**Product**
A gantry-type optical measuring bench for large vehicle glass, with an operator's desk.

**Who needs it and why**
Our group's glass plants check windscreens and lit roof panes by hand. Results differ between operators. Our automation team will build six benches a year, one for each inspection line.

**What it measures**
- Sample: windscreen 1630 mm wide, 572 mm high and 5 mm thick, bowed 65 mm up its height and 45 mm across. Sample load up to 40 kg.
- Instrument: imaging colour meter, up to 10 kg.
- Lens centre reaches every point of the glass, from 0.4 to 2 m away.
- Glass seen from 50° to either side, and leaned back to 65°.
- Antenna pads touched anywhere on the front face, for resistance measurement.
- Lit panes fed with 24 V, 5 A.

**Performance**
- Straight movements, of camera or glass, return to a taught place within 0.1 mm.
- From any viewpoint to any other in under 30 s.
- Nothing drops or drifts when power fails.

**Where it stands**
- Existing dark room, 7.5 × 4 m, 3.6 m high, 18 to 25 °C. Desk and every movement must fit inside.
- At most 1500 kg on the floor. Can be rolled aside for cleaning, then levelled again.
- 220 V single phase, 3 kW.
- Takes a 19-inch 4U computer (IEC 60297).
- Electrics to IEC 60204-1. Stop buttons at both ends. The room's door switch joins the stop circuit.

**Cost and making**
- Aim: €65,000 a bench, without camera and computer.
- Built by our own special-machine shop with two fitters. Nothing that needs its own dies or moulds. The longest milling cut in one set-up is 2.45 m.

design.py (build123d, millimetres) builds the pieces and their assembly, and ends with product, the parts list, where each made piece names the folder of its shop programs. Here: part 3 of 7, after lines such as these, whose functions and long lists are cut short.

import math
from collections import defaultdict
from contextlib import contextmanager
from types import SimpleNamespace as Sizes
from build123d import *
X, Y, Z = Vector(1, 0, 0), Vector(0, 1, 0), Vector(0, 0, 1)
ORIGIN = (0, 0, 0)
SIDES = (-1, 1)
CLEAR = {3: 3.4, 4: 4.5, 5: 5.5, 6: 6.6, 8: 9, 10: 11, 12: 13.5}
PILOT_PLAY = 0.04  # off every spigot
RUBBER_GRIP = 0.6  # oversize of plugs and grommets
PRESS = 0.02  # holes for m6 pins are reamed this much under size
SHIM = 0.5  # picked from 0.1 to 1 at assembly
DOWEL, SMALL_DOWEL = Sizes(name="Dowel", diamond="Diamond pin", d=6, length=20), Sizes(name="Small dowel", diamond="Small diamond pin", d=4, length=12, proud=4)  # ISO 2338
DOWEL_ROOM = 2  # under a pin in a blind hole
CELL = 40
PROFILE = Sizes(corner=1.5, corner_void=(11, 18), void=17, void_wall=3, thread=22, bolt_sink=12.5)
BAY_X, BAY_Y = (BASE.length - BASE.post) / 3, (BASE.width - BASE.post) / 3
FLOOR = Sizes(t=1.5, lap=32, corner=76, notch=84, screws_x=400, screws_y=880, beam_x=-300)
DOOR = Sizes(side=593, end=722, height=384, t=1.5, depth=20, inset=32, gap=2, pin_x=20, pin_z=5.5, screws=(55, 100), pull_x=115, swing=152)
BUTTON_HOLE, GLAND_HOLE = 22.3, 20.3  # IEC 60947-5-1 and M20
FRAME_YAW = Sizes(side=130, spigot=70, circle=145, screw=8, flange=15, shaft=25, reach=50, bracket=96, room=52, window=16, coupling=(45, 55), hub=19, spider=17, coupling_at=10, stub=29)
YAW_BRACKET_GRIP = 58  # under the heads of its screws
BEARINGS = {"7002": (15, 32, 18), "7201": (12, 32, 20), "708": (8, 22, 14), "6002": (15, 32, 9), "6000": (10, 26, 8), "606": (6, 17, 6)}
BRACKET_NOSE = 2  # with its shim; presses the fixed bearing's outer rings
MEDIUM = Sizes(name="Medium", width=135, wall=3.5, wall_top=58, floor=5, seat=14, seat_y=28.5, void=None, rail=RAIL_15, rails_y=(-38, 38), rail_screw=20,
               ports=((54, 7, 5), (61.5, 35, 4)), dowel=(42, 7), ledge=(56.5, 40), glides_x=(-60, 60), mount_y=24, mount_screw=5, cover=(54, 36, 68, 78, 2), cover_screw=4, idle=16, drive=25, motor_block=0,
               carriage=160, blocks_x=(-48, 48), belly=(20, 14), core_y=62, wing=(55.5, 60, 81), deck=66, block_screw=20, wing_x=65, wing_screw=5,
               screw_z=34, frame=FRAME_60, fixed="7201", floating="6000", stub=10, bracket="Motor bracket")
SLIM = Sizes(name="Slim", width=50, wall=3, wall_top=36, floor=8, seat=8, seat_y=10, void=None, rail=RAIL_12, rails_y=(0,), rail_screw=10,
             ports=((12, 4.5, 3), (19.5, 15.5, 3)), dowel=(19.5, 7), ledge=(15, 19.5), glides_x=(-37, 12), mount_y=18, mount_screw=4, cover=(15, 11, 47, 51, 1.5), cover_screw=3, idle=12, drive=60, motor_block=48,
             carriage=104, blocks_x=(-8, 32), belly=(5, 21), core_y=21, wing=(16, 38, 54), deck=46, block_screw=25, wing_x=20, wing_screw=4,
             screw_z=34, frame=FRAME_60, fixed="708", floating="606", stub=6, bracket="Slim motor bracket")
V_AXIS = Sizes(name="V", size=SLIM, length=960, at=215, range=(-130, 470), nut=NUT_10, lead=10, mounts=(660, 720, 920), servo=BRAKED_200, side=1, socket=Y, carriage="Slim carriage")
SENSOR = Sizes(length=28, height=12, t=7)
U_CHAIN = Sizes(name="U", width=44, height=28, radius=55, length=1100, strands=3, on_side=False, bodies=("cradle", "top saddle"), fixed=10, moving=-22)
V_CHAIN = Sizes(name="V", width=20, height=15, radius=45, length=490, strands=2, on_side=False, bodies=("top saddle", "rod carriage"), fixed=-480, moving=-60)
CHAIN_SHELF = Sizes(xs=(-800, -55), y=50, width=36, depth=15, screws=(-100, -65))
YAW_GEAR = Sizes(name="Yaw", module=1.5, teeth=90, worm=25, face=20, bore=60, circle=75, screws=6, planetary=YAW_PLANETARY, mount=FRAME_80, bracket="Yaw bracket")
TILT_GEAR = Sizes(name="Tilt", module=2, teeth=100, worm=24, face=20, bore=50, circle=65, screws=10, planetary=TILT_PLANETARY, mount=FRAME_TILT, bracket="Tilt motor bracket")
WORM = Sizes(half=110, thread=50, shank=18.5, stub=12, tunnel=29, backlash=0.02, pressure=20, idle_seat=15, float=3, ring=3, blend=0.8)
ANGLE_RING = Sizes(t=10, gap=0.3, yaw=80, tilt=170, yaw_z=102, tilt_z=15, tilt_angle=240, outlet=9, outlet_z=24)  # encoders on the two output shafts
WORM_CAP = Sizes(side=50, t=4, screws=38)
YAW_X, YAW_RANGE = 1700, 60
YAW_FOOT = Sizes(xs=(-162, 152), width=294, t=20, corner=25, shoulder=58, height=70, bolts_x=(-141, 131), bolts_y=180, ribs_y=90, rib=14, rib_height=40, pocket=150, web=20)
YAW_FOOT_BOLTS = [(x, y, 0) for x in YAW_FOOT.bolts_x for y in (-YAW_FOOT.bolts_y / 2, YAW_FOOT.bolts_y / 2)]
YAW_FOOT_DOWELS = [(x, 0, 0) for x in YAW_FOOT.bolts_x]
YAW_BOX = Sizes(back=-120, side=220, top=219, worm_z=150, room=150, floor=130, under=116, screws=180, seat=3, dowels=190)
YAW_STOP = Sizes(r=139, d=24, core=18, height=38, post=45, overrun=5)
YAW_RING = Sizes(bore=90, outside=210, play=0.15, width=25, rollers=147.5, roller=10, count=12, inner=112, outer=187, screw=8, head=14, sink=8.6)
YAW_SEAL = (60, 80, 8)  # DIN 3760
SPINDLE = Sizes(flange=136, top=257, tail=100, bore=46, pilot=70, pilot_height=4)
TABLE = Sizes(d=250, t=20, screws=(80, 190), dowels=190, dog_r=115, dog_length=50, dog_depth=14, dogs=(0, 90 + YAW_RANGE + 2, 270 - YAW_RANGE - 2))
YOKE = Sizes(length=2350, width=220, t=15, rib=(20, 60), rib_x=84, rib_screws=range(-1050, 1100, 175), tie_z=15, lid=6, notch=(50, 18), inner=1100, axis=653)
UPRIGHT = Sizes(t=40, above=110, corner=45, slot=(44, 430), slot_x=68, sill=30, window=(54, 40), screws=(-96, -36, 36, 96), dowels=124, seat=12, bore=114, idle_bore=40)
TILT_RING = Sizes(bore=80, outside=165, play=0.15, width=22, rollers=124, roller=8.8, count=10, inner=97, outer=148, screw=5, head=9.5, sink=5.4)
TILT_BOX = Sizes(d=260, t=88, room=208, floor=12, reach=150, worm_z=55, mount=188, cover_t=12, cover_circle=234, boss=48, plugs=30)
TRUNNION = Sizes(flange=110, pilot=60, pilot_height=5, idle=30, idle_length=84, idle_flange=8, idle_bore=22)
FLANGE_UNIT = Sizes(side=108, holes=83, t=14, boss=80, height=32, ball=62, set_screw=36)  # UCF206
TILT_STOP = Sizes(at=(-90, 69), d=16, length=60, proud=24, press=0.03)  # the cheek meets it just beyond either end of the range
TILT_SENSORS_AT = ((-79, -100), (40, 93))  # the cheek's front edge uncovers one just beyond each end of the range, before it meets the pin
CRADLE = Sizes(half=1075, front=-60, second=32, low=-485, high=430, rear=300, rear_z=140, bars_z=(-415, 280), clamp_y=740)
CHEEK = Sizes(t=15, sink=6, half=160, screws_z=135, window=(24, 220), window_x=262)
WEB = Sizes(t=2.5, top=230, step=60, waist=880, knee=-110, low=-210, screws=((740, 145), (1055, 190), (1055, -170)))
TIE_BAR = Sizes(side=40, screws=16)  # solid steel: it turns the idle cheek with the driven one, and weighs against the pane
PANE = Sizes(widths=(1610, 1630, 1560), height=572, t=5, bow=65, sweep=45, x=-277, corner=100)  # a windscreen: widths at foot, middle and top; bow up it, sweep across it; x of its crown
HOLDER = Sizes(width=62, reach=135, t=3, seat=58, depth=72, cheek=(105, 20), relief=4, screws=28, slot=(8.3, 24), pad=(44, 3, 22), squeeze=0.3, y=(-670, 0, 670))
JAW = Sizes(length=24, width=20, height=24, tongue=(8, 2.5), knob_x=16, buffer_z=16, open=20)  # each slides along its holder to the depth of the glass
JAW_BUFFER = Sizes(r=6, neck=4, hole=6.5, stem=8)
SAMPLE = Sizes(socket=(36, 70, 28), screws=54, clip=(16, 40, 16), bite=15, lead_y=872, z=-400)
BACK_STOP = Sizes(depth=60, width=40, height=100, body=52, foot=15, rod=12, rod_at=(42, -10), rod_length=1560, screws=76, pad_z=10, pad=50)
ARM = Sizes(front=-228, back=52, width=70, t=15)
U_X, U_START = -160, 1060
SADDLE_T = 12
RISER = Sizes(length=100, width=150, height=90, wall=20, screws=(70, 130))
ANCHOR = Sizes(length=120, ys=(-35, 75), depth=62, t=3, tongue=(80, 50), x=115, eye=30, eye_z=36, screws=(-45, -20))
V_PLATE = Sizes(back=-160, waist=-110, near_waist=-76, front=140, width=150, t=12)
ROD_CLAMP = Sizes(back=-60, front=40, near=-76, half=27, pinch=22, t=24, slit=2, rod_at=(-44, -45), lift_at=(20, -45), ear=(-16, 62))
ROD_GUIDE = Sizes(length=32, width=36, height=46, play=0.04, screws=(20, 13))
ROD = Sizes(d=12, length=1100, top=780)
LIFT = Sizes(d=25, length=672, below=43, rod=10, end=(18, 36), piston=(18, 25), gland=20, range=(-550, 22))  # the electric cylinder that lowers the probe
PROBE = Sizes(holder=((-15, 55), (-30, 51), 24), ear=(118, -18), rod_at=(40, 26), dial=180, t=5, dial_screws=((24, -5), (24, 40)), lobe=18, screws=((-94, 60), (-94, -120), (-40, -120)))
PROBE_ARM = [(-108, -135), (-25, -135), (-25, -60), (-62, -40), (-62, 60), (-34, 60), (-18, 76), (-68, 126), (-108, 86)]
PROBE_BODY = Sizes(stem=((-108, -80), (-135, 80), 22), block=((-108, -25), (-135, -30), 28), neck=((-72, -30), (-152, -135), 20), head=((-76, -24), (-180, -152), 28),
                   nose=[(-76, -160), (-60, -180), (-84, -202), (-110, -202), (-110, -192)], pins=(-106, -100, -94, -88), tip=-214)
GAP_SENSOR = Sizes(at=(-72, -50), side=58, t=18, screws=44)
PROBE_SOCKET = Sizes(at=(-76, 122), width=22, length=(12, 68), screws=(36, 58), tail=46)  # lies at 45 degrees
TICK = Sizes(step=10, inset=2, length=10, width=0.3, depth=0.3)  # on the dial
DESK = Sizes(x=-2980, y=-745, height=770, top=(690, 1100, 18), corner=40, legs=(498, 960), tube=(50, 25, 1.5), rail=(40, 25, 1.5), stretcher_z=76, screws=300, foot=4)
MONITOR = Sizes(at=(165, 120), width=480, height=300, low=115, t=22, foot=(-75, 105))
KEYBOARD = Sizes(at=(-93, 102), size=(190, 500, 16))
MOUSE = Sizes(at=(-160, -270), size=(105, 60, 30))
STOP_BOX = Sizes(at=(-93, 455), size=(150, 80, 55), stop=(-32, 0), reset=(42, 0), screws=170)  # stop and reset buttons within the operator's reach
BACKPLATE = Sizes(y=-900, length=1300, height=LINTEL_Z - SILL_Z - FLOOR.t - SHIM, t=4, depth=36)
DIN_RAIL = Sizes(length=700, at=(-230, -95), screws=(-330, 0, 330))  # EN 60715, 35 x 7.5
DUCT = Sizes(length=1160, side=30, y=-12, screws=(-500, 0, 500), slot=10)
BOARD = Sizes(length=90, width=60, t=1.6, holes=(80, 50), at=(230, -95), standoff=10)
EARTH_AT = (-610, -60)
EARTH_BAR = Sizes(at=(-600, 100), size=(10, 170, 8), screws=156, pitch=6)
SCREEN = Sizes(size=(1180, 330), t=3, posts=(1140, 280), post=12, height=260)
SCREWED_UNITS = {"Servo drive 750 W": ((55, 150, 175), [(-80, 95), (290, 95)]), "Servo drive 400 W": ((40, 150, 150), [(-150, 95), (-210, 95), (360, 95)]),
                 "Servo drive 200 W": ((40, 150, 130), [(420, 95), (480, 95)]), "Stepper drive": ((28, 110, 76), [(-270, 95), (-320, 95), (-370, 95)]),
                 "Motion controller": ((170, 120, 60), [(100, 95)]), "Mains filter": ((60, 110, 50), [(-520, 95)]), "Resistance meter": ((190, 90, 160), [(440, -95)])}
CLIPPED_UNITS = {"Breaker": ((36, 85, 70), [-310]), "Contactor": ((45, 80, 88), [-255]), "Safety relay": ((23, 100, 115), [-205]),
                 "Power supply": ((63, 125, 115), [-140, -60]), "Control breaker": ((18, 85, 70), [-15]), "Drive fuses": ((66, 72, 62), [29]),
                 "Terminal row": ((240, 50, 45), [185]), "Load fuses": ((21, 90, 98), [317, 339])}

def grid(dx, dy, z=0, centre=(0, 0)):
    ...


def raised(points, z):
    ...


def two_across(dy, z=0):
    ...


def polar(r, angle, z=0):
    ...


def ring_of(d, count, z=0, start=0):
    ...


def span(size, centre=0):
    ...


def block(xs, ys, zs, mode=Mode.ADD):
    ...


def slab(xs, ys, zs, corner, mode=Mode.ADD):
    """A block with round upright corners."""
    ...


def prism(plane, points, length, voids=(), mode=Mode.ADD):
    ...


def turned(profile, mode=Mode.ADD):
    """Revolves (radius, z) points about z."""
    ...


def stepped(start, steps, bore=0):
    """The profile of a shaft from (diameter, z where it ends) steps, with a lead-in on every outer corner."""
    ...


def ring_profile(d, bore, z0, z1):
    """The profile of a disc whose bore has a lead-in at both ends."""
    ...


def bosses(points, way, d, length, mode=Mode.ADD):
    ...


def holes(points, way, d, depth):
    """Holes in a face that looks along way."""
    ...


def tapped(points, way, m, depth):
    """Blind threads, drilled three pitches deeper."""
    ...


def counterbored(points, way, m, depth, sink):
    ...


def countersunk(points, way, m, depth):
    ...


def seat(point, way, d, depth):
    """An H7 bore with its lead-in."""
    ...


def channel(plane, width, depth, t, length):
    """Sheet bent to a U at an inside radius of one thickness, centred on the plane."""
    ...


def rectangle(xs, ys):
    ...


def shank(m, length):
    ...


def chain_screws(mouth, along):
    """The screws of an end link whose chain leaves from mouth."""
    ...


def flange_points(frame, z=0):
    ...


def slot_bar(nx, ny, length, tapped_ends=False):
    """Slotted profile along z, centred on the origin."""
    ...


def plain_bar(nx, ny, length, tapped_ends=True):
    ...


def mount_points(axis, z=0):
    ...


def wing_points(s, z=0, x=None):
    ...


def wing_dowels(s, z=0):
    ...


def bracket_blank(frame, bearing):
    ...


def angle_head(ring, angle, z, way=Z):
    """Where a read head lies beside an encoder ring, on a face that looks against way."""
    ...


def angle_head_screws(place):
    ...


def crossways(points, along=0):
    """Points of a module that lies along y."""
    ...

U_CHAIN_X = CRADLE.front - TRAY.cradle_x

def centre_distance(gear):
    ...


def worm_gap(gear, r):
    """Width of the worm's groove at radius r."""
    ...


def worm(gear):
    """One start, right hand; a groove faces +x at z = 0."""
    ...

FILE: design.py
def wheel_flank(gear, r, z, side):
    """The angle from a tooth's middle up to which the worm leaves it standing, at radius r and height z."""
    a, pitch, tip = centre_distance(gear), gear.module * gear.teeth / 2, gear.worm / 2 + 1.25 * gear.module
    reach = math.acos(min((a - math.sqrt(tip ** 2 - z ** 2)) / r, 1))

    def room(turn):
        depth = a - r * math.cos(turn)
        return (worm_gap(gear, math.hypot(depth, z)) - WORM.backlash) / 2 + side * (gear.module / 2 * math.atan2(z, depth) + pitch * turn - r * math.sin(turn))

    return side * math.degrees(min(room(reach * k / 50) for k in range(-50, 51)) / pitch)


def worm_wheel(gear):
    """Its throat wraps round the worm, which touches each flank along a line; a tooth faces +x at z = 0."""
    m, a, step = gear.module, centre_distance(gear), 360 / gear.teeth
    sections = []
    for z in [k * (gear.face + 1) / 6 for k in range(-3, 4)]:
        root = a - math.sqrt((gear.worm / 2 + 1.25 * m) ** 2 - z ** 2)
        near, far = ([polar(r, start + wheel_flank(gear, r, z, side), z) for r in (root, root + 1.2 * m, root + 2.4 * m)] for start, side in ((0, 1), (step, -1)))
        with BuildLine() as outline:
            ThreePointArc(*near)
            Line(near[-1], far[-1])
            ThreePointArc(*far[::-1])
            Line(far[0], near[0])
        sections.append(outline.wire())
    gap = Solid.make_loft(sections)
    with BuildPart() as wheel:
        with BuildSketch(Plane.XZ):
            Polygon(*ring_profile(m * (gear.teeth + 2.6), gear.bore, *span(gear.face)), align=None)
            with Locations((a, 0)):
                Circle(gear.worm / 2 - m, mode=Mode.SUBTRACT)
        revolve(axis=Axis.Z)
        holes(ring_of(gear.circle, gear.screws, gear.face / 2), Z, CLEAR[6], gear.face)
        holes([wheel_dowel(gear, gear.face / 2)], Z, DOWEL.d, gear.face)
        with PolarLocations(0, gear.teeth):
            add(gap, mode=Mode.SUBTRACT)
    return wheel.part


def wheel_dowel(gear, z=0, angle=90):
    return polar(gear.circle / 2, angle, z)


def make_yaw_worm():
    return worm(YAW_GEAR)


def make_tilt_worm():
    return worm(TILT_GEAR)


def make_yaw_worm_wheel():
    return worm_wheel(YAW_GEAR)


def make_tilt_worm_wheel():
    return worm_wheel(TILT_GEAR)


WORM_CAP_SCREWS = grid(WORM_CAP.screws, WORM_CAP.screws, -WORM.half)


def make_setting_ring():  # picked from 1 to 5 thick at assembly
    return round_bar(WORM.shank + 1, WORM.ring, BEARINGS["7002"][0] + 0.1)


def make_yaw_encoder_ring():
    return round_bar(ANGLE_RING.yaw, ANGLE_RING.t, YAW_GEAR.bore)


def make_tilt_encoder_ring():
    return round_bar(ANGLE_RING.tilt, ANGLE_RING.t, TILT_RING.bore)


def make_worm_cap():
    with BuildPart() as cap:
        slab(span(WORM_CAP.side), span(WORM_CAP.side), (-WORM_CAP.t, 0), 5)
        holes(grid(WORM_CAP.screws, WORM_CAP.screws), Z, CLEAR[4], WORM_CAP.t)
    return cap.part


def worm_tunnel(plane, gear):
    """The worm's way through a housing, with its bearing seats and the threads of bracket and cap."""
    def spots(points):
        return [plane.from_local_coords(p) for p in points]

    way, (_, outside, pair), frame = plane.z_dir, BEARINGS["7002"], gear.mount
    drive, idle = spots([(0, 0, WORM.half), (0, 0, -WORM.half)])
    holes([drive], way, WORM.tunnel, 2 * WORM.half)
    seat(drive, way, outside, pair + BRACKET_NOSE)
    seat(idle, -way, outside, WORM.idle_seat)
    tapped(spots(flange_points(frame, WORM.half)), way, frame.screw, 14)
    tapped(spots(WORM_CAP_SCREWS), -way, 4, 10)


# ---------------------------------------------------------------- yaw unit

YAW_WORM = Plane(origin=(-centre_distance(YAW_GEAR), 0, YAW_BOX.worm_z), x_dir=X, z_dir=-Y)
YAW_SENSORS = [(way * (YAW_BOX.side / 2) + Z * (YAW_BOX.top - SENSOR.height / 2), way) for way in (X, Y, -Y)]
GREASE_PLUG = (YAW_BOX.back, 0, YAW_BOX.worm_z)
YAW_RING_Z = YAW_BOX.top - YAW_BOX.seat
YAW_RING_TOP = YAW_RING_Z + YAW_RING.width
YAW_HEAD = angle_head(ANGLE_RING.yaw, 0, YAW_BOX.under)
# Two bushes under the yoke meet two on the housing, just beyond the limit sensors
YAW_POSTS = [polar(YAW_STOP.r, side * YAW_STOP.post, YAW_BOX.top) for side in SIDES]
YAW_LUGS = [polar(YAW_STOP.r, side * (YAW_STOP.post + YAW_RANGE + YAW_STOP.overrun + math.degrees(YAW_STOP.d / YAW_STOP.r))) for side in SIDES]
YAW_WHEEL_TOP = YAW_BOX.worm_z + YAW_GEAR.face / 2

SPINDLE_PROFILE = stepped(SPINDLE.tail, [(YAW_GEAR.bore - PILOT_PLAY, YAW_WHEEL_TOP), (YAW_RING.bore - PILOT_PLAY, YAW_RING_TOP), (SPINDLE.flange, SPINDLE.top),
                                         (SPINDLE.pilot - PILOT_PLAY, SPINDLE.top + SPINDLE.pilot_height)], SPINDLE.bore)
TABLE_PROFILE = ring_profile(TABLE.d, SPINDLE.pilot, 0, TABLE.t)
TABLE_DOGS = [polar(TABLE.dog_r, angle) for angle in TABLE.dogs]


def make_yaw_foot():
    """A ribbed flange, a plinth and the housing's seat, in three steps."""
    f, seat_x = YAW_FOOT, (YAW_BOX.back, YAW_BOX.side / 2)
    with BuildPart() as foot:
        slab(f.xs, span(f.width), (0, f.t), f.corner)
        with BuildSketch() as ribs:
            Polygon(*rectangle(seat_x, span(YAW_BOX.side)), align=None)
            for y in span(f.ribs_y):
                Polygon(*rectangle(f.xs, span(f.rib, y)), align=None)
            fillet([v for v in ribs.vertices() if round(v.X) in seat_x and abs(v.Y) < f.ribs_y], 11)
        extrude(amount=f.rib_height)
        slab(seat_x, span(f.width), (0, f.shoulder), 12)
        slab(seat_x, span(YAW_BOX.side), (0, f.height), 4)
        slab(span(f.pocket), span(f.pocket), (0, f.height), 20, Mode.SUBTRACT)  # cable room
        holes(YAW_FOOT_BOLTS, -Z, CLEAR[12], f.t)
        holes(YAW_FOOT_DOWELS, -Z, DOWEL.d, f.t)
        counterbored(grid(YAW_BOX.screws, YAW_BOX.screws), -Z, 10, f.height, f.height - f.web)
        holes(two_across(YAW_BOX.dowels, f.height), Z, DOWEL.d, DOWEL.length / 2 + DOWEL_ROOM)
    return foot.part


def make_yaw_housing():
    b = YAW_BOX
    with BuildPart() as housing:
        slab((b.back, b.side / 2), span(b.side), (YAW_FOOT.height, b.top), 4)
        holes([(0, 0, b.top)], Z, b.room, b.top - b.floor)
        seat((0, 0, b.top), Z, YAW_RING.outside + YAW_RING.play, b.seat)
        holes([(0, 0, YAW_FOOT.height)], -Z, b.room, b.under - YAW_FOOT.height)
        holes([(0, 0, b.floor)], Z, YAW_SEAL[0] + 10, b.floor - b.under)
        seat((0, 0, b.under), -Z, YAW_SEAL[1], YAW_SEAL[2])
        worm_tunnel(YAW_WORM, YAW_GEAR)
        holes([GREASE_PLUG], -X, 6, -b.back - centre_distance(YAW_GEAR))
        tapped(ring_of(YAW_RING.outer, YAW_RING.count, YAW_RING_Z), Z, YAW_RING.screw, 16)
        tapped(YAW_POSTS, Z, 10, 20)
        tapped(angle_head_screws(YAW_HEAD), -Z, 3, 8)
        holes(two_across(b.dowels, YAW_FOOT.height), -Z, DOWEL.d - PRESS, DOWEL.length / 2)
        tapped(grid(b.screws, b.screws, YAW_FOOT.height), -Z, 10, 23)
        for point, way in YAW_SENSORS:
            tapped([point], way, 3, 5)
    return housing.part


def make_stop_bush():
    return round_bar(YAW_STOP.core, YAW_STOP.height, 10.2)


def make_stop_sleeve():
    return round_bar(YAW_STOP.d, YAW_STOP.height, YAW_STOP.core)


def make_yaw_seal():
    r, outside, width = YAW_SEAL[0] / 2 - PILOT_PLAY, YAW_SEAL[1] / 2, YAW_SEAL[2]
    with BuildPart() as seal:
        turned([(r + 1, 0), (outside, 0), (outside, width), (outside - 2, width), (outside - 2, 2), (r + 3, 2), (r + 3, width - 1), (r, width - 1), (r, width - 3)])
    return seal.part


def make_yaw_spindle():
    with BuildPart() as spindle:
        turned(SPINDLE_PROFILE)
        holes(ring_of(YAW_RING.inner, YAW_RING.count, SPINDLE.top), Z, CLEAR[YAW_RING.screw], SPINDLE.top - YAW_RING_TOP)
        tapped(ring_of(YAW_GEAR.circle, YAW_GEAR.screws, YAW_WHEEL_TOP), -Z, 6, 12)
        holes([wheel_dowel(YAW_GEAR, YAW_WHEEL_TOP, -90)], -Z, DOWEL.d - PRESS, DOWEL.length / 2)
    return spindle.part


def make_yaw_table():
    with BuildPart() as table:
        turned(TABLE_PROFILE)
        counterbored(ring_of(YAW_RING.inner, YAW_RING.count, TABLE.t), Z, YAW_RING.screw, TABLE.t, 9)
        holes(grid(*TABLE.screws), -Z, 10, TABLE.t)
        holes(TABLE_DOGS, -Z, DOWEL.d - PRESS, TABLE.dog_depth)
        holes(two_across(TABLE.dowels, TABLE.t), Z, DOWEL.d - PRESS, DOWEL.length / 2)
    return table.part


def make_yaw_bracket():
    """Houses the coupling, presses the worm's fixed bearing and carries the gearbox."""
    f = FRAME_YAW
    with BuildPart() as bracket:
        bracket_blank(f, "7002")
        counterbored(flange_points(YAW_GEAR.mount, f.bracket), Z, YAW_GEAR.mount.screw, f.bracket, f.bracket - YAW_BRACKET_GRIP)
        tapped(flange_points(f, f.bracket), Z, f.screw, 18)
    return bracket.part


# ---------------------------------------------------------------- yoke and tilt drive

YOKE_RIB_SCREWS = [(side * YOKE.rib_x, y, 0) for side in SIDES for y in YOKE.rib_screws]
UPRIGHT_FOOT = YOKE.t - YOKE.axis
TILT_WORM = Plane(origin=(centre_distance(TILT_GEAR), 0, TILT_BOX.worm_z), x_dir=-X, z_dir=Y)
TILT_RING_Z = UPRIGHT.t - UPRIGHT.seat
TILT_HEAD = angle_head(ANGLE_RING.tilt, ANGLE_RING.tilt_angle, TILT_BOX.floor, -Z)
TILT_OUTLET = (0, -TILT_BOX.d / 2, ANGLE_RING.outlet_z)
TILT_PLUGS = two_across(TILT_BOX.plugs, TILT_BOX.cover_t - 1.5)  # for grease and air
UPRIGHT_TIES = [(side * YOKE.rib_x, UPRIGHT_FOOT + YOKE.tie_z, UPRIGHT.t) for side in SIDES]  # into the ribs' ends
UPRIGHT_DOWELS = [(x, UPRIGHT_FOOT, UPRIGHT.t / 2) for x in span(UPRIGHT.dowels)]
YOKE_DOWELS = two_across(TABLE.dowels) + grid(UPRIGHT.dowels, 2 * YOKE.inner + UPRIGHT.t)
TILT_WHEEL_Z = UPRIGHT.t + TILT_BOX.worm_z - TILT_GEAR.face / 2
CHEEK_Z = CRADLE.half + CHEEK.t - YOKE.inner
CHEEK_PILOT = (TRUNNION.pilot - PILOT_PLAY, CHEEK_Z)
TRUNNION_PROFILE = stepped(CHEEK_Z - TRUNNION.pilot_height, [CHEEK_PILOT, (TRUNNION.flange, TILT_RING_Z), (TILT_RING.bore - PILOT_PLAY, TILT_WHEEL_Z),
                                                             (TILT_GEAR.bore - PILOT_PLAY, TILT_WHEEL_Z + TILT_GEAR.face - 2)])
IDLE_PROFILE = stepped(CHEEK_Z - TRUNNION.pilot_height, [CHEEK_PILOT, (TRUNNION.flange, CHEEK_Z + TRUNNION.idle_flange), (TRUNNION.idle + 6, UPRIGHT.t + 1),
                                                         (TRUNNION.idle, TRUNNION.idle_length)], TRUNNION.idle_bore)


def upright_screws(side):
    return [(x, side * (YOKE.inner + UPRIGHT.t / 2), 0) for x in UPRIGHT.screws]


def make_yoke_plate():
    with BuildPart() as plate:
        slab(span(YOKE.width), span(YOKE.length), (0, YOKE.t), 4)
        holes([ORIGIN], -Z, SPINDLE.bore, YOKE.t)
        holes(grid(*TABLE.screws), -Z, CLEAR[10], YOKE.t)
        holes(YOKE_DOWELS, -Z, DOWEL.d, YOKE.t)
        holes(YAW_LUGS, -Z, 10, YOKE.t)
        countersunk(YOKE_RIB_SCREWS, -Z, 8, YOKE.t)
        countersunk(upright_screws(-1) + upright_screws(1), -Z, 10, YOKE.t)
    return plate.part


def make_yoke_rib():
    with BuildPart() as rib:
        block(span(YOKE.rib[0]), span(2 * YOKE.inner), (0, YOKE.rib[1]))
        tapped([(0, y, 0) for y in YOKE.rib_screws], -Z, 8, 17)
        tapped([(0, y, YOKE.rib[1]) for y in YOKE.rib_screws], Z, 8, 17)
        for side in SIDES:
            tapped([(0, side * YOKE.inner, YOKE.tie_z)], Y * side, 8, 22)
    return rib.part


def make_yoke_lid():
    """Closes plate and ribs to a box, which carries the tilt drive's torque back to the table."""
    length, (width, depth) = 2 * (YOKE.inner - SHIM), YOKE.notch
    with BuildPart() as lid:
        block(span(2 * YOKE.rib_x + YOKE.rib[0]), span(length), (0, YOKE.lid))
        for y in span(length):
            slab(span(width), span(2 * depth, y), (0, YOKE.lid), 5, Mode.SUBTRACT)  # cable way
        countersunk(raised(YOKE_RIB_SCREWS, YOKE.lid), Z, 8, YOKE.lid)
    return lid.part


def upright_blank():
    """The tilt axis is z, the face toward the cradle z = 0, y is up."""
    u, sill = UPRIGHT, UPRIGHT_FOOT + UPRIGHT.sill
    with BuildSketch() as outline:
        Polygon(*rectangle(span(YOKE.width), (UPRIGHT_FOOT, u.above)), align=None)
        fillet(outline.vertices().group_by(Axis.Y)[-1], u.corner)
        with Locations(*[(side * u.slot_x, sill + u.slot[1] / 2) for side in SIDES]):
            SlotOverall(u.slot[1], u.slot[0], rotation=90, mode=Mode.SUBTRACT)
        with Locations((0, sill + u.window[1] / 2)):
            RectangleRounded(*u.window, 11, mode=Mode.SUBTRACT)
    extrude(outline.sketch, u.t)
    tapped([(x, UPRIGHT_FOOT, u.t / 2) for x in u.screws], -Y, 10, 23)
    holes(UPRIGHT_DOWELS, -Y, DOWEL.d - PRESS, DOWEL.length / 2 + DOWEL_ROOM)
    countersunk(UPRIGHT_TIES, Z, 8, u.t)


def make_drive_upright():
    with BuildPart() as upright:
        upright_blank()
        holes([ORIGIN], -Z, UPRIGHT.bore, UPRIGHT.t)
        holes([(0, 0, UPRIGHT.t)], Z, TILT_RING.rollers + 10, UPRIGHT.seat + 1)
        seat((0, 0, UPRIGHT.t), Z, TILT_RING.outside + TILT_RING.play, UPRIGHT.seat)
        tapped(ring_of(TILT_RING.outer, TILT_RING.count, TILT_RING_Z), Z, TILT_RING.screw, 11)
        tapped(ring_of(TILT_BOX.mount, 6, UPRIGHT.t, 30), Z, 6, 15)
        holes([(*TILT_STOP.at, 0)], -Z, TILT_STOP.d - TILT_STOP.press, UPRIGHT.t)
        tapped([(*p, 0) for p in TILT_SENSORS_AT], -Z, 3, 5)
    return upright.part


def make_idle_upright():
    with BuildPart() as upright:
        upright_blank()
        holes([ORIGIN], -Z, UPRIGHT.idle_bore, UPRIGHT.t)
        tapped(grid(FLANGE_UNIT.holes, FLANGE_UNIT.holes, UPRIGHT.t), Z, 10, 24)
    return upright.part


def make_tilt_housing():
    b = TILT_BOX
    with BuildPart() as housing:
        with BuildSketch() as outline:
            Circle(b.d / 2)
            Polygon(*rectangle((0, b.reach), span(2 * WORM.half)), align=None)
            fillet(outline.vertices().filter_by_position(Axis.X, 1, b.reach + 1), 11)
        extrude(amount=b.t)
        holes([(0, 0, b.t)], Z, b.room, b.t - b.floor)
        seat(ORIGIN, -Z, TILT_RING.outside + TILT_RING.play, b.floor)
        holes(ring_of(b.mount, 6, 0, 30), -Z, CLEAR[6], b.floor)
        tapped(ring_of(b.cover_circle, 8, b.t), Z, 6, 12)
        holes(angle_head_screws(TILT_HEAD), Z, 3, b.floor)
        holes([TILT_OUTLET], -Y, ANGLE_RING.outlet, (b.d - b.room) / 2 + 1)
        worm_tunnel(TILT_WORM, TILT_GEAR)
    return housing.part


TILT_DISC_PROFILE = stepped(-2, [(TILT_BOX.room - 0.2, 0), (TILT_BOX.d, TILT_BOX.cover_t)])


def make_tilt_disc():
    b = TILT_BOX
    with BuildPart() as disc:
        turned(TILT_DISC_PROFILE)
        holes([(0, 0, b.cover_t)], Z, b.boss, 1.5)
        holes(TILT_PLUGS, Z, 6, 2 * b.cover_t)
        counterbored(ring_of(b.cover_circle, 8, b.cover_t), Z, 6, b.cover_t, 6)
    return disc.part


def make_drive_trunnion():
    with BuildPart() as trunnion:
        turned(TRUNNION_PROFILE)
        holes(ring_of(TILT_RING.inner, TILT_RING.count, TILT_RING_Z), Z, CLEAR[TILT_RING.screw], TILT_RING_Z - CHEEK_Z)
        tapped(ring_of(TILT_GEAR.circle, TILT_GEAR.screws, TILT_WHEEL_Z), Z, 6, 12)
        holes([wheel_dowel(TILT_GEAR, TILT_WHEEL_Z)], Z, DOWEL.d - PRESS, DOWEL.length / 2)
    return trunnion.part


def make_idle_trunnion():
    with BuildPart() as trunnion:
        turned(IDLE_PROFILE)
        holes(ring_of(TILT_RING.inner, TILT_RING.count, CHEEK_Z), -Z, TILT_RING.screw, TRUNNION.idle_flange)
    return trunnion.part


def make_idle_bearing_housing():
    u = FLANGE_UNIT
    with BuildPart() as housing:
        slab(span(u.side), span(u.side), (0, u.t), 12)
        bosses([ORIGIN], Z, u.boss, u.height)
        with Locations((0, 0, u.height / 2)):
            Sphere(u.ball / 2 + 0.05, mode=Mode.SUBTRACT)
        holes(grid(u.holes, u.holes), -Z, CLEAR[10], u.t)
    return housing.part


def make_idle_bearing_insert():
    u = FLANGE_UNIT
    with BuildPart() as insert:
        with Locations((0, 0, u.height / 2)):
            Sphere(u.ball / 2)
        block(span(u.ball), span(u.ball), span(19, u.height / 2), Mode.INTERSECT)
        bosses([(0, 0, 1)], Z, TRUNNION.idle + 10, 40)
        holes([ORIGIN], -Z, TRUNNION.idle, 42)
        holes([(u.ball / 2, 0, u.set_screw)], X, 6, u.ball / 2)
    return insert.part


# ---------------------------------------------------------------- cradle

CRADLE_MID = (CRADLE.low + CRADLE.high) / 2
BEAMS_Z = (CRADLE.low + CELL / 2, CRADLE.high - CELL / 2)
POST_Y = CRADLE.half - CELL / 2
FRAME_FRONT = CRADLE.front - CELL / 2
UPRIGHT_BOLTS_Y = (-CRADLE.clamp_y, -CELL / 2, CELL / 2, CRADLE.clamp_y)
BAR_SCREWS_Y = (-POST_Y, -CRADLE.clamp_y, CRADLE.clamp_y, POST_Y)
CHEEK_SCREWS = [(x, side * CHEEK.screws_z, 0) for x in (CRADLE.front, CRADLE.second) for side in SIDES]
PANE_Z = CRADLE.bars_z[0] + HOLDER.seat + HOLDER.pad[1] + PANE.height / 2
PANE_RADII = [chord ** 2 / 8 / rise + rise / 2 for chord, rise in ((PANE.height, PANE.bow), (PANE.widths[1], PANE.sweep))]


def bolted_bar(length, places, tapped_ends, outward=()):
    """40 x 40 profile. Bolts put in from +y go into the cores of the bars that meet it, the outward ones into a cheek."""
    with BuildPart() as bar:
        slot_bar(1, 1, length, tapped_ends)
        counterbored([(0, CELL / 2, z) for z in places], Y, 8, CELL, PROFILE.bolt_sink)
        for z in outward:
            counterbored([(0, -CELL / 2, z)], -Y, 8, CELL, PROFILE.bolt_sink)
    return bar.part


def make_cradle_post():
    return bolted_bar(CRADLE.high - CRADLE.low, [z - CRADLE_MID for z in BEAMS_Z], tapped_ends=False, outward=span(2 * CHEEK.screws_z, -CRADLE_MID))


def make_cradle_front_beam():
    return bolted_bar(2 * (CRADLE.half - CELL), UPRIGHT_BOLTS_Y, tapped_ends=True)


def make_cradle_back_beam():
    return plain_bar(1, 1, 2 * (CRADLE.half - CELL))


def make_cradle_rear_bar():
    return plain_bar(1, 1, 2 * CRADLE.half)


def make_clamp_bar():
    return plain_bar(1, 1, CRADLE.high - CRADLE.low - 2 * CELL)


def make_centre_bar():
    return plain_bar(2, 1, CRADLE.high - CRADLE.low - 2 * CELL)


def make_holder_bar():
    with BuildPart() as bar:
        slot_bar(2, 1, 2 * CRADLE.half)
        holes([(0, CELL / 2, z) for z in BAR_SCREWS_Y], Y, CLEAR[6], CELL)
    return bar.part


def cheek_bolts(side):
    """One into the upper rear bar, two into the lower; the far cheek's y points down."""
    return [(x, -side * z, 0) for x, z in [(CRADLE.rear, CRADLE.rear_z), *((CRADLE.rear + u, u - CRADLE.rear_z) for u in span(TIE_BAR.screws))]]


def cradle_cheek(side):
    with BuildPart() as cheek:
        slab((FRAME_FRONT, CRADLE.rear + CELL / 2), span(2 * CHEEK.half), (0, CHEEK.t), 4)
        slab(span(CHEEK.window[0], CHEEK.window_x), span(CHEEK.window[1]), (0, CHEEK.t), 11, Mode.SUBTRACT)
        seat((0, 0, CHEEK.t), Z, TRUNNION.pilot, CHEEK.t)
        counterbored(ring_of(TILT_RING.inner, TILT_RING.count), -Z, TILT_RING.screw, CHEEK.t, CHEEK.sink)
        holes(CHEEK_SCREWS, -Z, 8, CHEEK.t)
        countersunk(raised(cheek_bolts(side), CHEEK.t), Z, 8, CHEEK.t)
    return cheek.part


def make_cradle_cheek():
    return cradle_cheek(-1)


def make_idle_cheek():
    return cradle_cheek(1)


def make_cradle_web():
    inner = CRADLE.clamp_y - CELL / 2
    with BuildPart() as web:
        with BuildSketch() as outline:
            Polygon((CRADLE.half, WEB.top), (inner, WEB.top), (inner, WEB.step), (WEB.waist, WEB.step), (WEB.waist, WEB.knee), (CRADLE.half - CELL, WEB.low), (CRADLE.half, WEB.low), align=None)
            fillet(outline.vertices(), 4)
        extrude(amount=WEB.t / 2, both=True)
        holes(raised(WEB.screws, WEB.t / 2), Z, CLEAR[6], WEB.t)
    return web.part


def make_cradle_tie_bar():
    with BuildPart() as bar:
        block(span(TIE_BAR.side), span(2 * CRADLE.half), span(TIE_BAR.side))
        for side in SIDES:
            tapped([(u, side * CRADLE.half, u) for u in span(TIE_BAR.screws)], Y * side, 8, PROFILE.thread)
    return bar.part


def pane_x(y, z, off=0):
    """Where the pane's middle surface lies, or one that is off in front of it."""
    up, across = PANE_RADII
    return PANE.x + across - math.sqrt((across - up + math.sqrt((up + off) ** 2 - (z - PANE_Z) ** 2)) ** 2 - y ** 2)


def make_pane():
    """Bowed both ways; its crown is the origin."""
    up, across = PANE_RADII
    rise, turn = (math.degrees(math.asin(chord / 2 / r)) + 1 for chord, r in ((PANE.height, up), (PANE.widths[1], across)))
    axis = Axis((across, 0, 0), Z)
    with BuildPart() as pane:
        with BuildSketch(Plane.XZ) as section:
            with BuildLine():
                front, back = (CenterArc((up, 0), r, 180 - rise, 2 * rise) for r in span(PANE.t, up))
                add([front, back])
                Line(front @ 0, back @ 0)
                Line(front @ 1, back @ 1)
            make_face()
        revolve(section.sketch.rotate(axis, -turn), axis, 2 * turn)
        with BuildSketch(Plane.YZ) as outline:
            with BuildLine():
                edge = [(width / 2, k * PANE.height / 2) for k, width in enumerate(PANE.widths, -1)]
                for side in SIDES:
                    ThreePointArc(*[(side * y, z) for y, z in edge])
                for y, z in edge[::2]:
                    Line((-y, z), (y, z))
            make_face()
            fillet(outline.vertices(), PANE.corner)
        extrude(outline.sketch, 2 * (PANE.bow + PANE.sweep), both=True, mode=Mode.INTERSECT)
    return pane.part


HOLDER_SCREWS = [(0, y, HOLDER.seat - CELL / 2) for y in span(HOLDER.screws)]


def make_pane_holder():
    """A slotted finger with two cheeks, which bear on the bar. x is forward from the bar's face, z away from the pane."""
    h, (cheek, tip) = HOLDER, HOLDER.cheek
    bend = 2 * h.t
    flat = h.width - 2 * bend
    with BuildPart() as holder:
        channel(Plane.YZ.offset(cheek / 2), h.width, h.depth, h.t, cheek)
        prism(Plane.XZ.offset(-h.width / 2), [(tip, h.depth), (cheek, tip), (cheek, h.depth)], h.width, mode=Mode.SUBTRACT)
        block((0, bend + h.relief), span(h.width), (0, bend + h.relief), Mode.SUBTRACT)
        with BuildPart():
            channel(Plane.XZ.shift_origin((h.reach, 0, 0)), 2 * h.reach, h.seat, h.t, flat)
            slab((-h.reach, h.reach), span(flat), (0, h.seat), 8, Mode.INTERSECT)
        slab((h.slot[1], 2 * h.reach), span(h.slot[0]), (0, h.t), 4, Mode.SUBTRACT)
        holes(HOLDER_SCREWS, -X, CLEAR[6], h.t)
    return holder.part


def make_holder_jaw():
    """It stands on z = 0 with its tongue in the holder's slot; the face toward the glass is x = 0."""
    j, (tongue, depth) = JAW, JAW.tongue
    with BuildPart() as jaw:
        block((0, j.length), span(j.width), (0, j.height))
        block((0, j.length), span(tongue), (-depth, 0))
        tapped([(j.knob_x, 0, -depth)], -Z, 5, 14)
        holes([(0, 0, j.buffer_z)], -X, JAW_BUFFER.hole, JAW_BUFFER.stem + 1)
    return jaw.part


def make_holder_pad():
    """The pane's edge stands on it; the jaws run between its legs."""
    (width, t, gap), start = HOLDER.pad, HOLDER.slot[1]
    with BuildPart() as pad:
        slab((start / 2, HOLDER.reach - t), span(width), (0, t), 5)
        slab((start - 2, 2 * HOLDER.reach), span(gap), (0, t), 2, Mode.SUBTRACT)
    return pad.part


def make_jaw_buffer():
    b = JAW_BUFFER
    with BuildPart() as buffer:
        with BuildSketch(Plane.XZ):
            with BuildLine():
                Polyline((0, b.neck + b.r), *shank(b.hole + RUBBER_GRIP, b.stem), ((b.hole + RUBBER_GRIP) / 2, 0), (b.r, 0), (b.r, b.neck))
                CenterArc((0, b.neck), b.r, 0, 90)
            make_face()
        revolve(axis=Axis.Z)
    return buffer.part


def make_sample_socket():
    width, length, height = SAMPLE.socket
    with BuildPart() as box:
        slab(span(width), span(length), (0, 3), 4)
        slab(span(width), span(width), (0, height), 4)
        holes(two_across(SAMPLE.screws), -Z, CLEAR[6], 3)
    return box.part


def make_sample_clip():
    """The pane's edge lies on z = 0."""
    width, length, height = SAMPLE.clip
    with BuildPart() as clip:
        slab(span(width), span(height), (-SAMPLE.bite, length - SAMPLE.bite), 2)
        block(span(PANE.t), span(height), (-SAMPLE.bite, 0), Mode.SUBTRACT)
    return clip.part


def hand_screw(m, length, d, collar):
    with BuildPart() as screw:
        turned(stepped(-length, [(m, 0), (collar, 8), (d, 20)]))
        holes(ring_of(d * 1.15, 6, 20), Z, d / 3, 12)
    return screw.part


def make_jaw_knob():
    return hand_screw(5, 12, 20, 14)


def make_swivel_knob():
    return hand_screw(8, 30, 32, 16)


BACK_STOP_SCREWS = [(0, 0, z) for z in span(BACK_STOP.screws)]
BACK_PAD_X = FRAME_FRONT - pane_x(CRADLE.clamp_y, PANE_Z + BACK_STOP.pad_z, -PANE.t / 2)


def make_back_stop():
    b, (rod_x, rod_z) = BACK_STOP, BACK_STOP.rod_at
    with BuildPart() as stop:
        block((0, b.foot), span(b.width), span(b.height))
        block((0, b.depth), span(b.width), span(b.body))
        fillet(stop.edges().filter_by(Axis.Y).sort_by_distance((b.foot, 0, 0))[:2], 6)
        holes(BACK_STOP_SCREWS, -X, CLEAR[6], b.foot)
        holes([(rod_x, b.width / 2, rod_z)], Y, b.rod, b.width)
        holes([(rod_x, 0, -b.body / 2)], -Z, 5, b.body / 2 + rod_z)
        tapped([(b.depth, 0, b.pad_z)], X, 10, 28)
    return stop.part


def make_pad_spindle():
    with BuildPart() as spindle:
        turned(stepped(-117, [(10, -12)]))
    return spindle.part


def make_back_pad():
    with BuildPart() as pad:
        turned([(0, -12), (10, -12), (BACK_STOP.pad / 2, -8), (BACK_STOP.pad / 2, -4), (14, -1.3), (4, 0), (0, 0)])
    return pad.part


def round_bar(d, length, bore=0, thread=0):
    with BuildPart() as bar:
        bosses([ORIGIN], Z, d, length)
        if bore:
            holes([ORIGIN], -Z, bore, length)
        if thread:
            tapped([ORIGIN], -Z, thread, 14)
            tapped([(0, 0, length)], Z, thread, 14)
    return bar.part


def make_tie_rod():
    return round_bar(BACK_STOP.rod, BACK_STOP.rod_length)


def make_probe_rod():
    with BuildPart() as rod:
        bosses([ORIGIN], Z, ROD.d, ROD.length)
        tapped([ORIGIN], -Z, 6, 14)
    return rod.part


LIFT_END = ROD.top - ROD.length - PROBE.rod_at[1] + PROBE.ear[1]
LIFT_PISTON = LIFT.gland - LIFT.below - LIFT.range[0]


def make_lift_cylinder():
    """Tube, with the motor in its top. The underside of the rod clamp is z = 0."""
    c, (bore, piston) = LIFT, LIFT.piston
    with BuildPart() as tube:
        turned(stepped(-c.below, [(c.d, c.length - c.below)]))
        holes([(0, 0, -c.below)], -Z, c.rod + 0.1, c.gland)
        holes([(0, 0, c.gland - c.below)], -Z, bore + 0.1, c.range[1] - c.range[0] + piston)
    return tube.part


def make_lift_rod():
    c, (bore, piston) = LIFT, LIFT.piston
    with BuildPart() as rod:
        turned(stepped(LIFT_END, [(c.end[0], LIFT_END + c.end[1]), (c.rod, LIFT_PISTON), (bore, LIFT_PISTON + piston)]))
        holes([(0, 0, LIFT_END)], -Z, 6, 16)
    return rod.part


ARM_SCREWS = [(CRADLE.front, 0, 0), (CRADLE.second, 0, 0)]


def make_slide_arm():
    with BuildPart() as arm:
        slab((ARM.front, ARM.back), span(ARM.width), (-ARM.t, 0), 4)
        countersunk(raised(ARM_SCREWS, -ARM.t), -Z, 6, ARM.t)
        holes([(x, 0, 0) for x in span(2 * MEDIUM.mount_y, U_X)], Z, MEDIUM.mount_screw, ARM.t)
    return arm.part


def make_saddle():
    with BuildPart() as saddle:
        slab(span(MEDIUM.width + 8), span(MEDIUM.carriage), (0, SADDLE_T), 4)
        holes(crossways(wing_points(MEDIUM)), -Z, CLEAR[MEDIUM.wing_screw], SADDLE_T)
        holes(crossways(wing_dowels(MEDIUM)), -Z, DOWEL.d, SADDLE_T)
        countersunk(grid(*RISER.screws), -Z, 6, SADDLE_T)
    return saddle.part


def make_riser():
    r = RISER
    with BuildPart() as riser:
        slab(span(r.length), span(r.width), (0, r.height), 3)
        slab(span(r.length - r.wall), span(r.width - 2 * r.wall), (0, r.height), 15, Mode.SUBTRACT)
        tapped(grid(*r.screws), -Z, 6, 15)
        tapped(grid(*r.screws, r.height), Z, 6, 15)
    return riser.part


V_START = -U_X - V_AXIS.length
V_PLATE_SCREWS = [(V_START + x, y, 0) for x, y, _ in mount_points(V_AXIS)]


def make_cross_slide_plate():
    p, wide, narrow = V_PLATE, V_PLATE.width / 2, SLIM.width / 2 + 5
    with BuildPart() as plate:
        with BuildSketch() as outline:
            Polygon((p.back, -narrow), (p.near_waist, -narrow), (-RISER.length / 2, -wide), (p.front, -wide), (p.front, wide), (p.waist, wide), (p.back, narrow), align=None)
            fillet(outline.vertices(), 5)
        extrude(amount=p.t)
        countersunk(grid(*RISER.screws, p.t), Z, 6, p.t)
        holes(ANCHOR_SCREWS, -Z, 5, p.t)
        holes(CHAIN_SHELF_SCREWS + chain_screws((U_CHAIN_X - U_X, U_CHAIN.moving, 0), -Y), -Z, 4, p.t)
        countersunk(V_PLATE_SCREWS, -Z, SLIM.mount_screw, p.t)
    return plate.part


ANCHOR_SCREWS = [(ANCHOR.x + x, y, 0) for x, y in zip(ANCHOR.screws, (-15, 15))]
CHAIN_SHELF_SCREWS = [(x, CHAIN_SHELF.y, 0) for x in CHAIN_SHELF.screws]


def make_cable_anchor():
    """It hangs upside down under the cross slide plate, and carries the U chain's end."""
    a, (near, far) = ANCHOR, ANCHOR.ys
    with BuildPart() as anchor:
        channel(Plane.YZ.offset(a.x), 2 * far, a.depth, a.t, a.length)
        block(span(a.length, a.x), (-near, far), (0, a.depth), Mode.SUBTRACT)
        slab((a.x, a.x + a.length / 2 + a.tongue[0]), span(a.tongue[1]), (0, a.t), 6)
        holes([(x, -y, 0) for x, y, _ in ANCHOR_SCREWS], -Z, CLEAR[5], a.t)
        holes(chain_screws((U_CHAIN_X - U_X, -U_CHAIN.moving, 0), Y), -Z, CLEAR[4], a.t)
        holes([(U_CHAIN_X - U_X, -far, a.eye_z)], -Y, a.eye, a.t)
    return anchor.part


ROD_GUIDE_SCREWS = [(x, ROD_GUIDE.screws[1], 0) for x in span(ROD_GUIDE.screws[0])]
LIFT_PINCH = (ROD_CLAMP.front, ROD_CLAMP.lift_at[1] - ROD_CLAMP.pinch, ROD_CLAMP.t / 2)


def make_rod_clamp():
    c = ROD_CLAMP
    with BuildPart() as clamp:
        with BuildSketch() as outline:
            Polygon((c.back, c.near), (c.front, c.near), (c.front, c.half), (c.ear[0], c.half), c.ear, (c.back, c.ear[1]), align=None)
            fillet(outline.vertices().sort_by_distance((c.ear[0], c.half, 0))[0], 11)
        extrude(amount=c.t)
        holes([(*c.rod_at, 0)], -Z, ROD.d + 1, c.t)
        holes([(*c.lift_at, 0)], -Z, LIFT.d, c.t)
        counterbored(wing_points(SLIM, c.t), Z, SLIM.wing_screw, c.t, 12)
        tapped([LIFT_PINCH], X, 5, 33)
        holes([LIFT_PINCH], X, CLEAR[5], c.front - c.lift_at[0])
        counterbored([(c.rod_at[0] + x, c.rod_at[1] + y, c.t) for x, y, _ in ROD_GUIDE_SCREWS], Z, 4, c.t, 12)
        tapped(chain_screws((V_CHAIN.moving, CHAIN_SHELF.y, c.t), -X), Z, 4, 11)
        for xs, ys in ROD_CLAMP_SLITS:
            block(xs, ys, (0, c.t), Mode.SUBTRACT)
    return clamp.part


ROD_CLAMP_SLITS = [(span(ROD_CLAMP.slit, ROD_CLAMP.lift_at[0]), (ROD_CLAMP.near, ROD_CLAMP.lift_at[1]))]


def make_rod_guide():
    """Hangs under the clamp, round the rod."""
    g = ROD_GUIDE
    with BuildPart() as guide:
        slab(span(g.length), span(g.width), (-g.height, 0), 1)
        holes([ORIGIN], Z, ROD.d + g.play, g.height)
        tapped(ROD_GUIDE_SCREWS, Z, 4, 10)
    return guide.part


LIFT_SCREW = (PROBE.rod_at[0] + ROD_CLAMP.lift_at[0] - ROD_CLAMP.rod_at[0], PROBE.holder[1][0], -PROBE.holder[2] / 2)
ROD_SCREW = (PROBE.rod_at[0], PROBE.rod_at[1] - 20, -PROBE.holder[2] / 2)


def make_probe_holder():
    """The swivel's axis is z, the dial lies on z = 0, y is up. The lift's rod stands on its ear."""
    (left, right), (low, high), t = PROBE.holder
    with BuildPart() as holder:
        with BuildSketch() as outline:
            Polygon((left, low), (PROBE.ear[0], low), PROBE.ear, (right, PROBE.ear[1]), (right, high), (left, high), align=None)
            inner, *outer = outline.vertices().sort_by_distance((right, PROBE.ear[1], 0))
            fillet(outer, 3)
            fillet(outline.vertices().sort_by_distance(inner)[0], 11)
        extrude(amount=-t)
        holes([(PROBE.rod_at[0], high, -t / 2)], Y, ROD.d, high - PROBE.rod_at[1])
        counterbored([(PROBE.rod_at[0], low, -t / 2)], -Y, 6, high - low, ROD_SCREW[1] - low)
        holes([LIFT_SCREW], -Y, CLEAR[6], PROBE.ear[1] - low)
        holes([ORIGIN], Z, 8, t)
        tapped(raised(PROBE.dial_screws, 0), Z, 4, 10)
    return holder.part


DIAL_TICKS = [(polar(PROBE.dial / 2 - TICK.inset, angle), polar(PROBE.dial / 2 - TICK.inset - TICK.length, angle)) for angle in range(0, 360, TICK.step)]

def make_probe_dial():
    with BuildPart() as dial:
        bosses([ORIGIN], Z, PROBE.dial, PROBE.t)
        holes([ORIGIN], -Z, CLEAR[8], PROBE.t)
        countersunk(raised(PROBE.dial_screws, PROBE.t), Z, 4, PROBE.t)
        with Locations((0, 0, PROBE.t)), PolarLocations(PROBE.dial / 2 - TICK.inset - TICK.length / 2, 360 // TICK.step):
            Box(TICK.length, TICK.width, 2 * TICK.depth, mode=Mode.SUBTRACT)
    return dial.part


PROBE_SCREWS = raised(PROBE.screws, 0)
SOCKET_PLACE = Pos(*PROBE_SOCKET.at) * Rot(0, 0, -45)
SOCKET_SCREWS = [(x, -4, 0) for x in PROBE_SOCKET.screws]
SENSOR_PLACE = Pos(*GAP_SENSOR.at, PROBE_BODY.block[2]) * Rot(0, 0, 45)
SENSOR_SCREWS = grid(GAP_SENSOR.screws, GAP_SENSOR.screws)[1:3]


def placed(place, points):
    return [tuple((place * Pos(p)).position) for p in points]


def make_probe_arm():
    with BuildPart() as arm:
        with BuildSketch() as outline:
            Polygon(*PROBE_ARM, align=None)
            fillet(outline.vertices(), 4)
        extrude(amount=PROBE.t)
        slab((PROBE_BODY.stem[0][1], PROBE.lobe), span(2 * PROBE.lobe), (0, PROBE.t), PROBE.lobe - 3)
        holes([ORIGIN], -Z, 8.3, PROBE.t)
        countersunk(PROBE_SCREWS + placed(SOCKET_PLACE, SOCKET_SCREWS), -Z, 4, PROBE.t)
    return arm.part


def make_contact_probe():
    """Spring stem, guide block, neck, and the head with its cranked nose and four pins."""
    b = PROBE_BODY
    middle = b.block[2] / 2
    with BuildPart() as probe:
        for xs, ys, t in (b.stem, b.block):
            slab(xs, ys, (0, t), 4)
        for xs, ys, t in (b.neck, b.head):
            slab(xs, ys, span(t, middle), 3)
        prism(Plane.XY.offset(middle / 2), b.nose, middle)
        bosses([(x, b.tip, middle) for x in b.pins], Y, 3, b.nose[2][1] - b.tip)
        holes(PROBE_SCREWS, -Z, 4, 10)
        holes(placed(SENSOR_PLACE, SENSOR_SCREWS), Z, 3, 10)
    return probe.part


def make_gap_sensor():
    """It looks past the pins through the cut corner, and slows the slide before they land."""
    g = GAP_SENSOR
    with BuildPart() as sensor:
        with BuildSketch() as outline:
            Rectangle(g.side, g.side)
            window, *corners = outline.vertices().sort_by_distance((-g.side, -g.side, 0))
            fillet(corners, 4)
            chamfer(outline.vertices().sort_by_distance(window)[0], 10)
        extrude(amount=g.t)
        counterbored(raised(SENSOR_SCREWS, g.t), Z, 3, g.t, 4)
    return sensor.part


def make_probe_socket():
    """IEC 61076-2-101, M12; its mouth looks along -x."""
    s = PROBE_SOCKET
    with BuildPart() as socket:
        block(s.length, span(s.width), (0, s.width))
        chamfer(socket.edges().filter_by(Axis.X).group_by(Axis.Z)[-1], 4)
        holes([(s.length[0], 0, s.width / 2)], -X, 12, 12)
        holes(SOCKET_SCREWS, -Z, 4, 10)
    return socket.part


def make_probe_plug():
    """Angled; its thread points along -z and its tail along x."""
    s = PROBE_SOCKET
    with BuildPart() as plug:
        turned(stepped(-10, [(12, 0), (18, s.length[0] + 10)]))
        bosses([(0, 0, s.length[0])], X, 16, s.tail)
    return plug.part


# ---------------------------------------------------------------- desk

DESK_LEG = DESK.height - DESK.top[2]
DESK_SCREWS = grid(DESK.screws, DESK.legs[1])
STOP_BOX_SCREWS = [(STOP_BOX.at[0] + x, STOP_BOX.at[1], 0) for x in span(STOP_BOX.screws)]


def box_tube(section, length, drilled=()):
    width, height, wall = section
    with BuildPart() as tube:
        slab(span(width), span(height), span(length), 2 * wall)
        slab(span(width - 2 * wall), span(height - 2 * wall), span(length), wall, Mode.SUBTRACT)
        for z in drilled:
            holes([(width / 2, 0, z)], X, CLEAR[4], wall)
            holes([(-width / 2, 0, z)], -X, 9, wall)  # lets the screw's head through
    return tube.part


def make_desk_foot():
    width, depth, wall = DESK.tube
    with BuildPart() as foot:
        slab(span(width), span(depth), (0, DESK.foot), 2 * wall)
        slab(span(width - 2 * wall + RUBBER_GRIP), span(depth - 2 * wall + RUBBER_GRIP), (0, DESK.foot + 12), wall + RUBBER_GRIP / 2)
    return foot.part


def make_desk_leg():
    return box_tube(DESK.tube, DESK_LEG - DESK.foot)


def make_desk_top_rail():
    return box_tube(DESK.rail, DESK.legs[0] - DESK.tube[0], span(DESK.screws))


def make_desk_stretcher():
    return box_tube(DESK.rail, DESK.legs[0] - DESK.tube[0])


def make_desk_long_rail():
    return box_tube(DESK.rail, DESK.legs[1] - DESK.tube[1])


def make_desk_top():
    length, width, t = DESK.top
    with BuildPart() as top:
        slab(span(length), span(width), (0, t), DESK.corner)
        holes(DESK_SCREWS, -Z, 3, 14)
        holes(raised(STOP_BOX_SCREWS, t), Z, 3, 14)
    return top.part


def make_stop_box():
    """The buttons' face is z = 0; the open side stands on the desk."""
    length, width, height = STOP_BOX.size
    with BuildPart() as box:
        slab(span(length), span(width), (0, height), 6)
        slab(span(STOP_BOX.screws + 20), span(20), (height - DOOR.t, height), 4)  # ears
        slab(span(length - 2 * DOOR.t), span(width - 2 * DOOR.t), (DOOR.t, height), 6 - DOOR.t, Mode.SUBTRACT)
        holes([(*STOP_BOX.stop, 0), (*STOP_BOX.reset, 0)], -Z, BUTTON_HOLE, DOOR.t)
        holes([(x, 0, height - DOOR.t) for x in span(STOP_BOX.screws)], -Z, CLEAR[4], DOOR.t)
    return box.part


def make_monitor():
    """The screen looks along -x."""
    m = MONITOR
    with BuildPart() as monitor:
        slab(m.foot, span(260), (0, 12), 25)
        block((0, 24), span(190), (12, m.low + 120))
        block((-m.t, 0), span(m.width), (m.low, m.low + m.height))
        fillet(monitor.edges().filter_by(Axis.X).group_by(Axis.Z)[-1], 8)
        block((-m.t, 3 - m.t), span(m.width - 28), (m.low + 24, m.low + m.height - 14), Mode.SUBTRACT)
    return monitor.part


def make_monitor_screen():
    m = MONITOR
    with BuildPart() as screen:
        block((1 - m.t, 3 - m.t), span(m.width - 28), (m.low + 24, m.low + m.height - 14))
    return screen.part


def make_keyboard():
    depth, width, height = KEYBOARD.size
    with BuildPart() as keyboard:
        slab(span(depth), span(width), (0, height), 10)
        with Locations((20, 0, height + 2)), GridLocations(21, 1, 6, 1):  # rows of keys
            Box(18, width - 30, 4)
    return keyboard.part


def make_mouse():
    length, width, height = MOUSE.size
    with BuildPart() as mouse:
        slab(span(length), span(width), (0, height), width / 2 - 2)
        fillet(mouse.edges().group_by(Axis.Z)[-1], 22)
    return mouse.part


# ---------------------------------------------------------------- electrics

def ear_points(size, place=(0, 0)):
    return [(place[0], y, 0) for y in span(size[1] + 12, place[1])]


DIN_RAIL_SCREWS = [(DIN_RAIL.at[0] + x, DIN_RAIL.at[1], 0) for x in DIN_RAIL.screws]
DUCT_SCREWS = [(x, DUCT.y, 0) for x in DUCT.screws]
EARTH_BAR_SCREWS = [(EARTH_BAR.at[0], y, 0) for y in span(EARTH_BAR.screws, EARTH_BAR.at[1])]
BOARD_POSTS = grid(*BOARD.holes, 0, BOARD.at)


def backplate_screws(side):
    return [(x, side * BACKPLATE.height / 2, -BACKPLATE.y - FLOOR.screws_y) for x in span(BAY_X - CELL)]


def make_backplate():
    """The units stand on z = 0 and are seen from below, so x is turned round."""
    b = BACKPLATE
    ears = [p for size, places in SCREWED_UNITS.values() for place in places for p in ear_points(size, place)]
    with BuildPart() as plate:
        channel(Plane.YZ, b.height, b.depth, b.t, b.length)
        holes([(-x, y, 0) for x, y, _ in ears + DIN_RAIL_SCREWS + DUCT_SCREWS + EARTH_BAR_SCREWS + [(*EARTH_AT, 0)]], -Z, 4, b.t)
        holes([(-x, y, 0) for x, y, _ in BOARD_POSTS], -Z, 3, b.t)
        holes(grid(*SCREEN.posts), -Z, CLEAR[5], b.t)
        for side in SIDES:
            holes(backplate_screws(side), Y * side, CLEAR[6], b.t)
    return plate.part


def make_switchgear_screen():
    """Stands between the doors and the mains wiring, and comes off only with a key."""
    with BuildPart() as screen:
        slab(span(SCREEN.size[0]), span(SCREEN.size[1]), (0, SCREEN.t), 8)
        holes(grid(*SCREEN.posts), -Z, CLEAR[6], SCREEN.t)
    return screen.part


def make_screen_post():
    return round_bar(SCREEN.post, SCREEN.height, thread=5)


def screwed_unit(name):
    size = width, height, depth = SCREWED_UNITS[name][0]
    with BuildPart() as unit:
        block(span(width), span(height + 24), (0, 2))
        block(span(width), span(height), (0, depth - 10))
        for y in span(height / 2):  # keyed plugs for supply and load
            block(span(18), span(0.36 * height, y), (depth - 10, depth))
        holes(ear_points(size), -Z, CLEAR[4], 2)
    return unit.part


def clipped_unit(name):
    width, height, depth = CLIPPED_UNITS[name][0]
    with BuildPart() as unit:
        block(span(width), span(height), (5, 0.75 * depth))
        block(span(width), span(min(height - 10, 45)), (5, depth))
        block(span(width), span(35), (6.5, 7.5), Mode.SUBTRACT)
        block(span(width), span(34), (5, 6.5), Mode.SUBTRACT)
    return unit.part


def make_servo_drive_750_w():
    return screwed_unit("Servo drive 750 W")


def make_servo_drive_400_w():
    return screwed_unit("Servo drive 400 W")


def make_servo_drive_200_w():
    return screwed_unit("Servo drive 200 W")


def make_stepper_drive():
    return screwed_unit("Stepper drive")


def make_motion_controller():
    return screwed_unit("Motion controller")


def make_mains_filter():
    return screwed_unit("Mains filter")


def make_resistance_meter():
    return screwed_unit("Resistance meter")


def make_breaker():
    return clipped_unit("Breaker")


def make_control_breaker():
    return clipped_unit("Control breaker")


def make_drive_fuses():
    return clipped_unit("Drive fuses")


def make_load_fuses():
    return clipped_unit("Load fuses")


def make_contactor():
    return clipped_unit("Contactor")


def make_safety_relay():
    return clipped_unit("Safety relay")


def make_power_supply():
    return clipped_unit("Power supply")


def make_terminal_row():
    return clipped_unit("Terminal row")
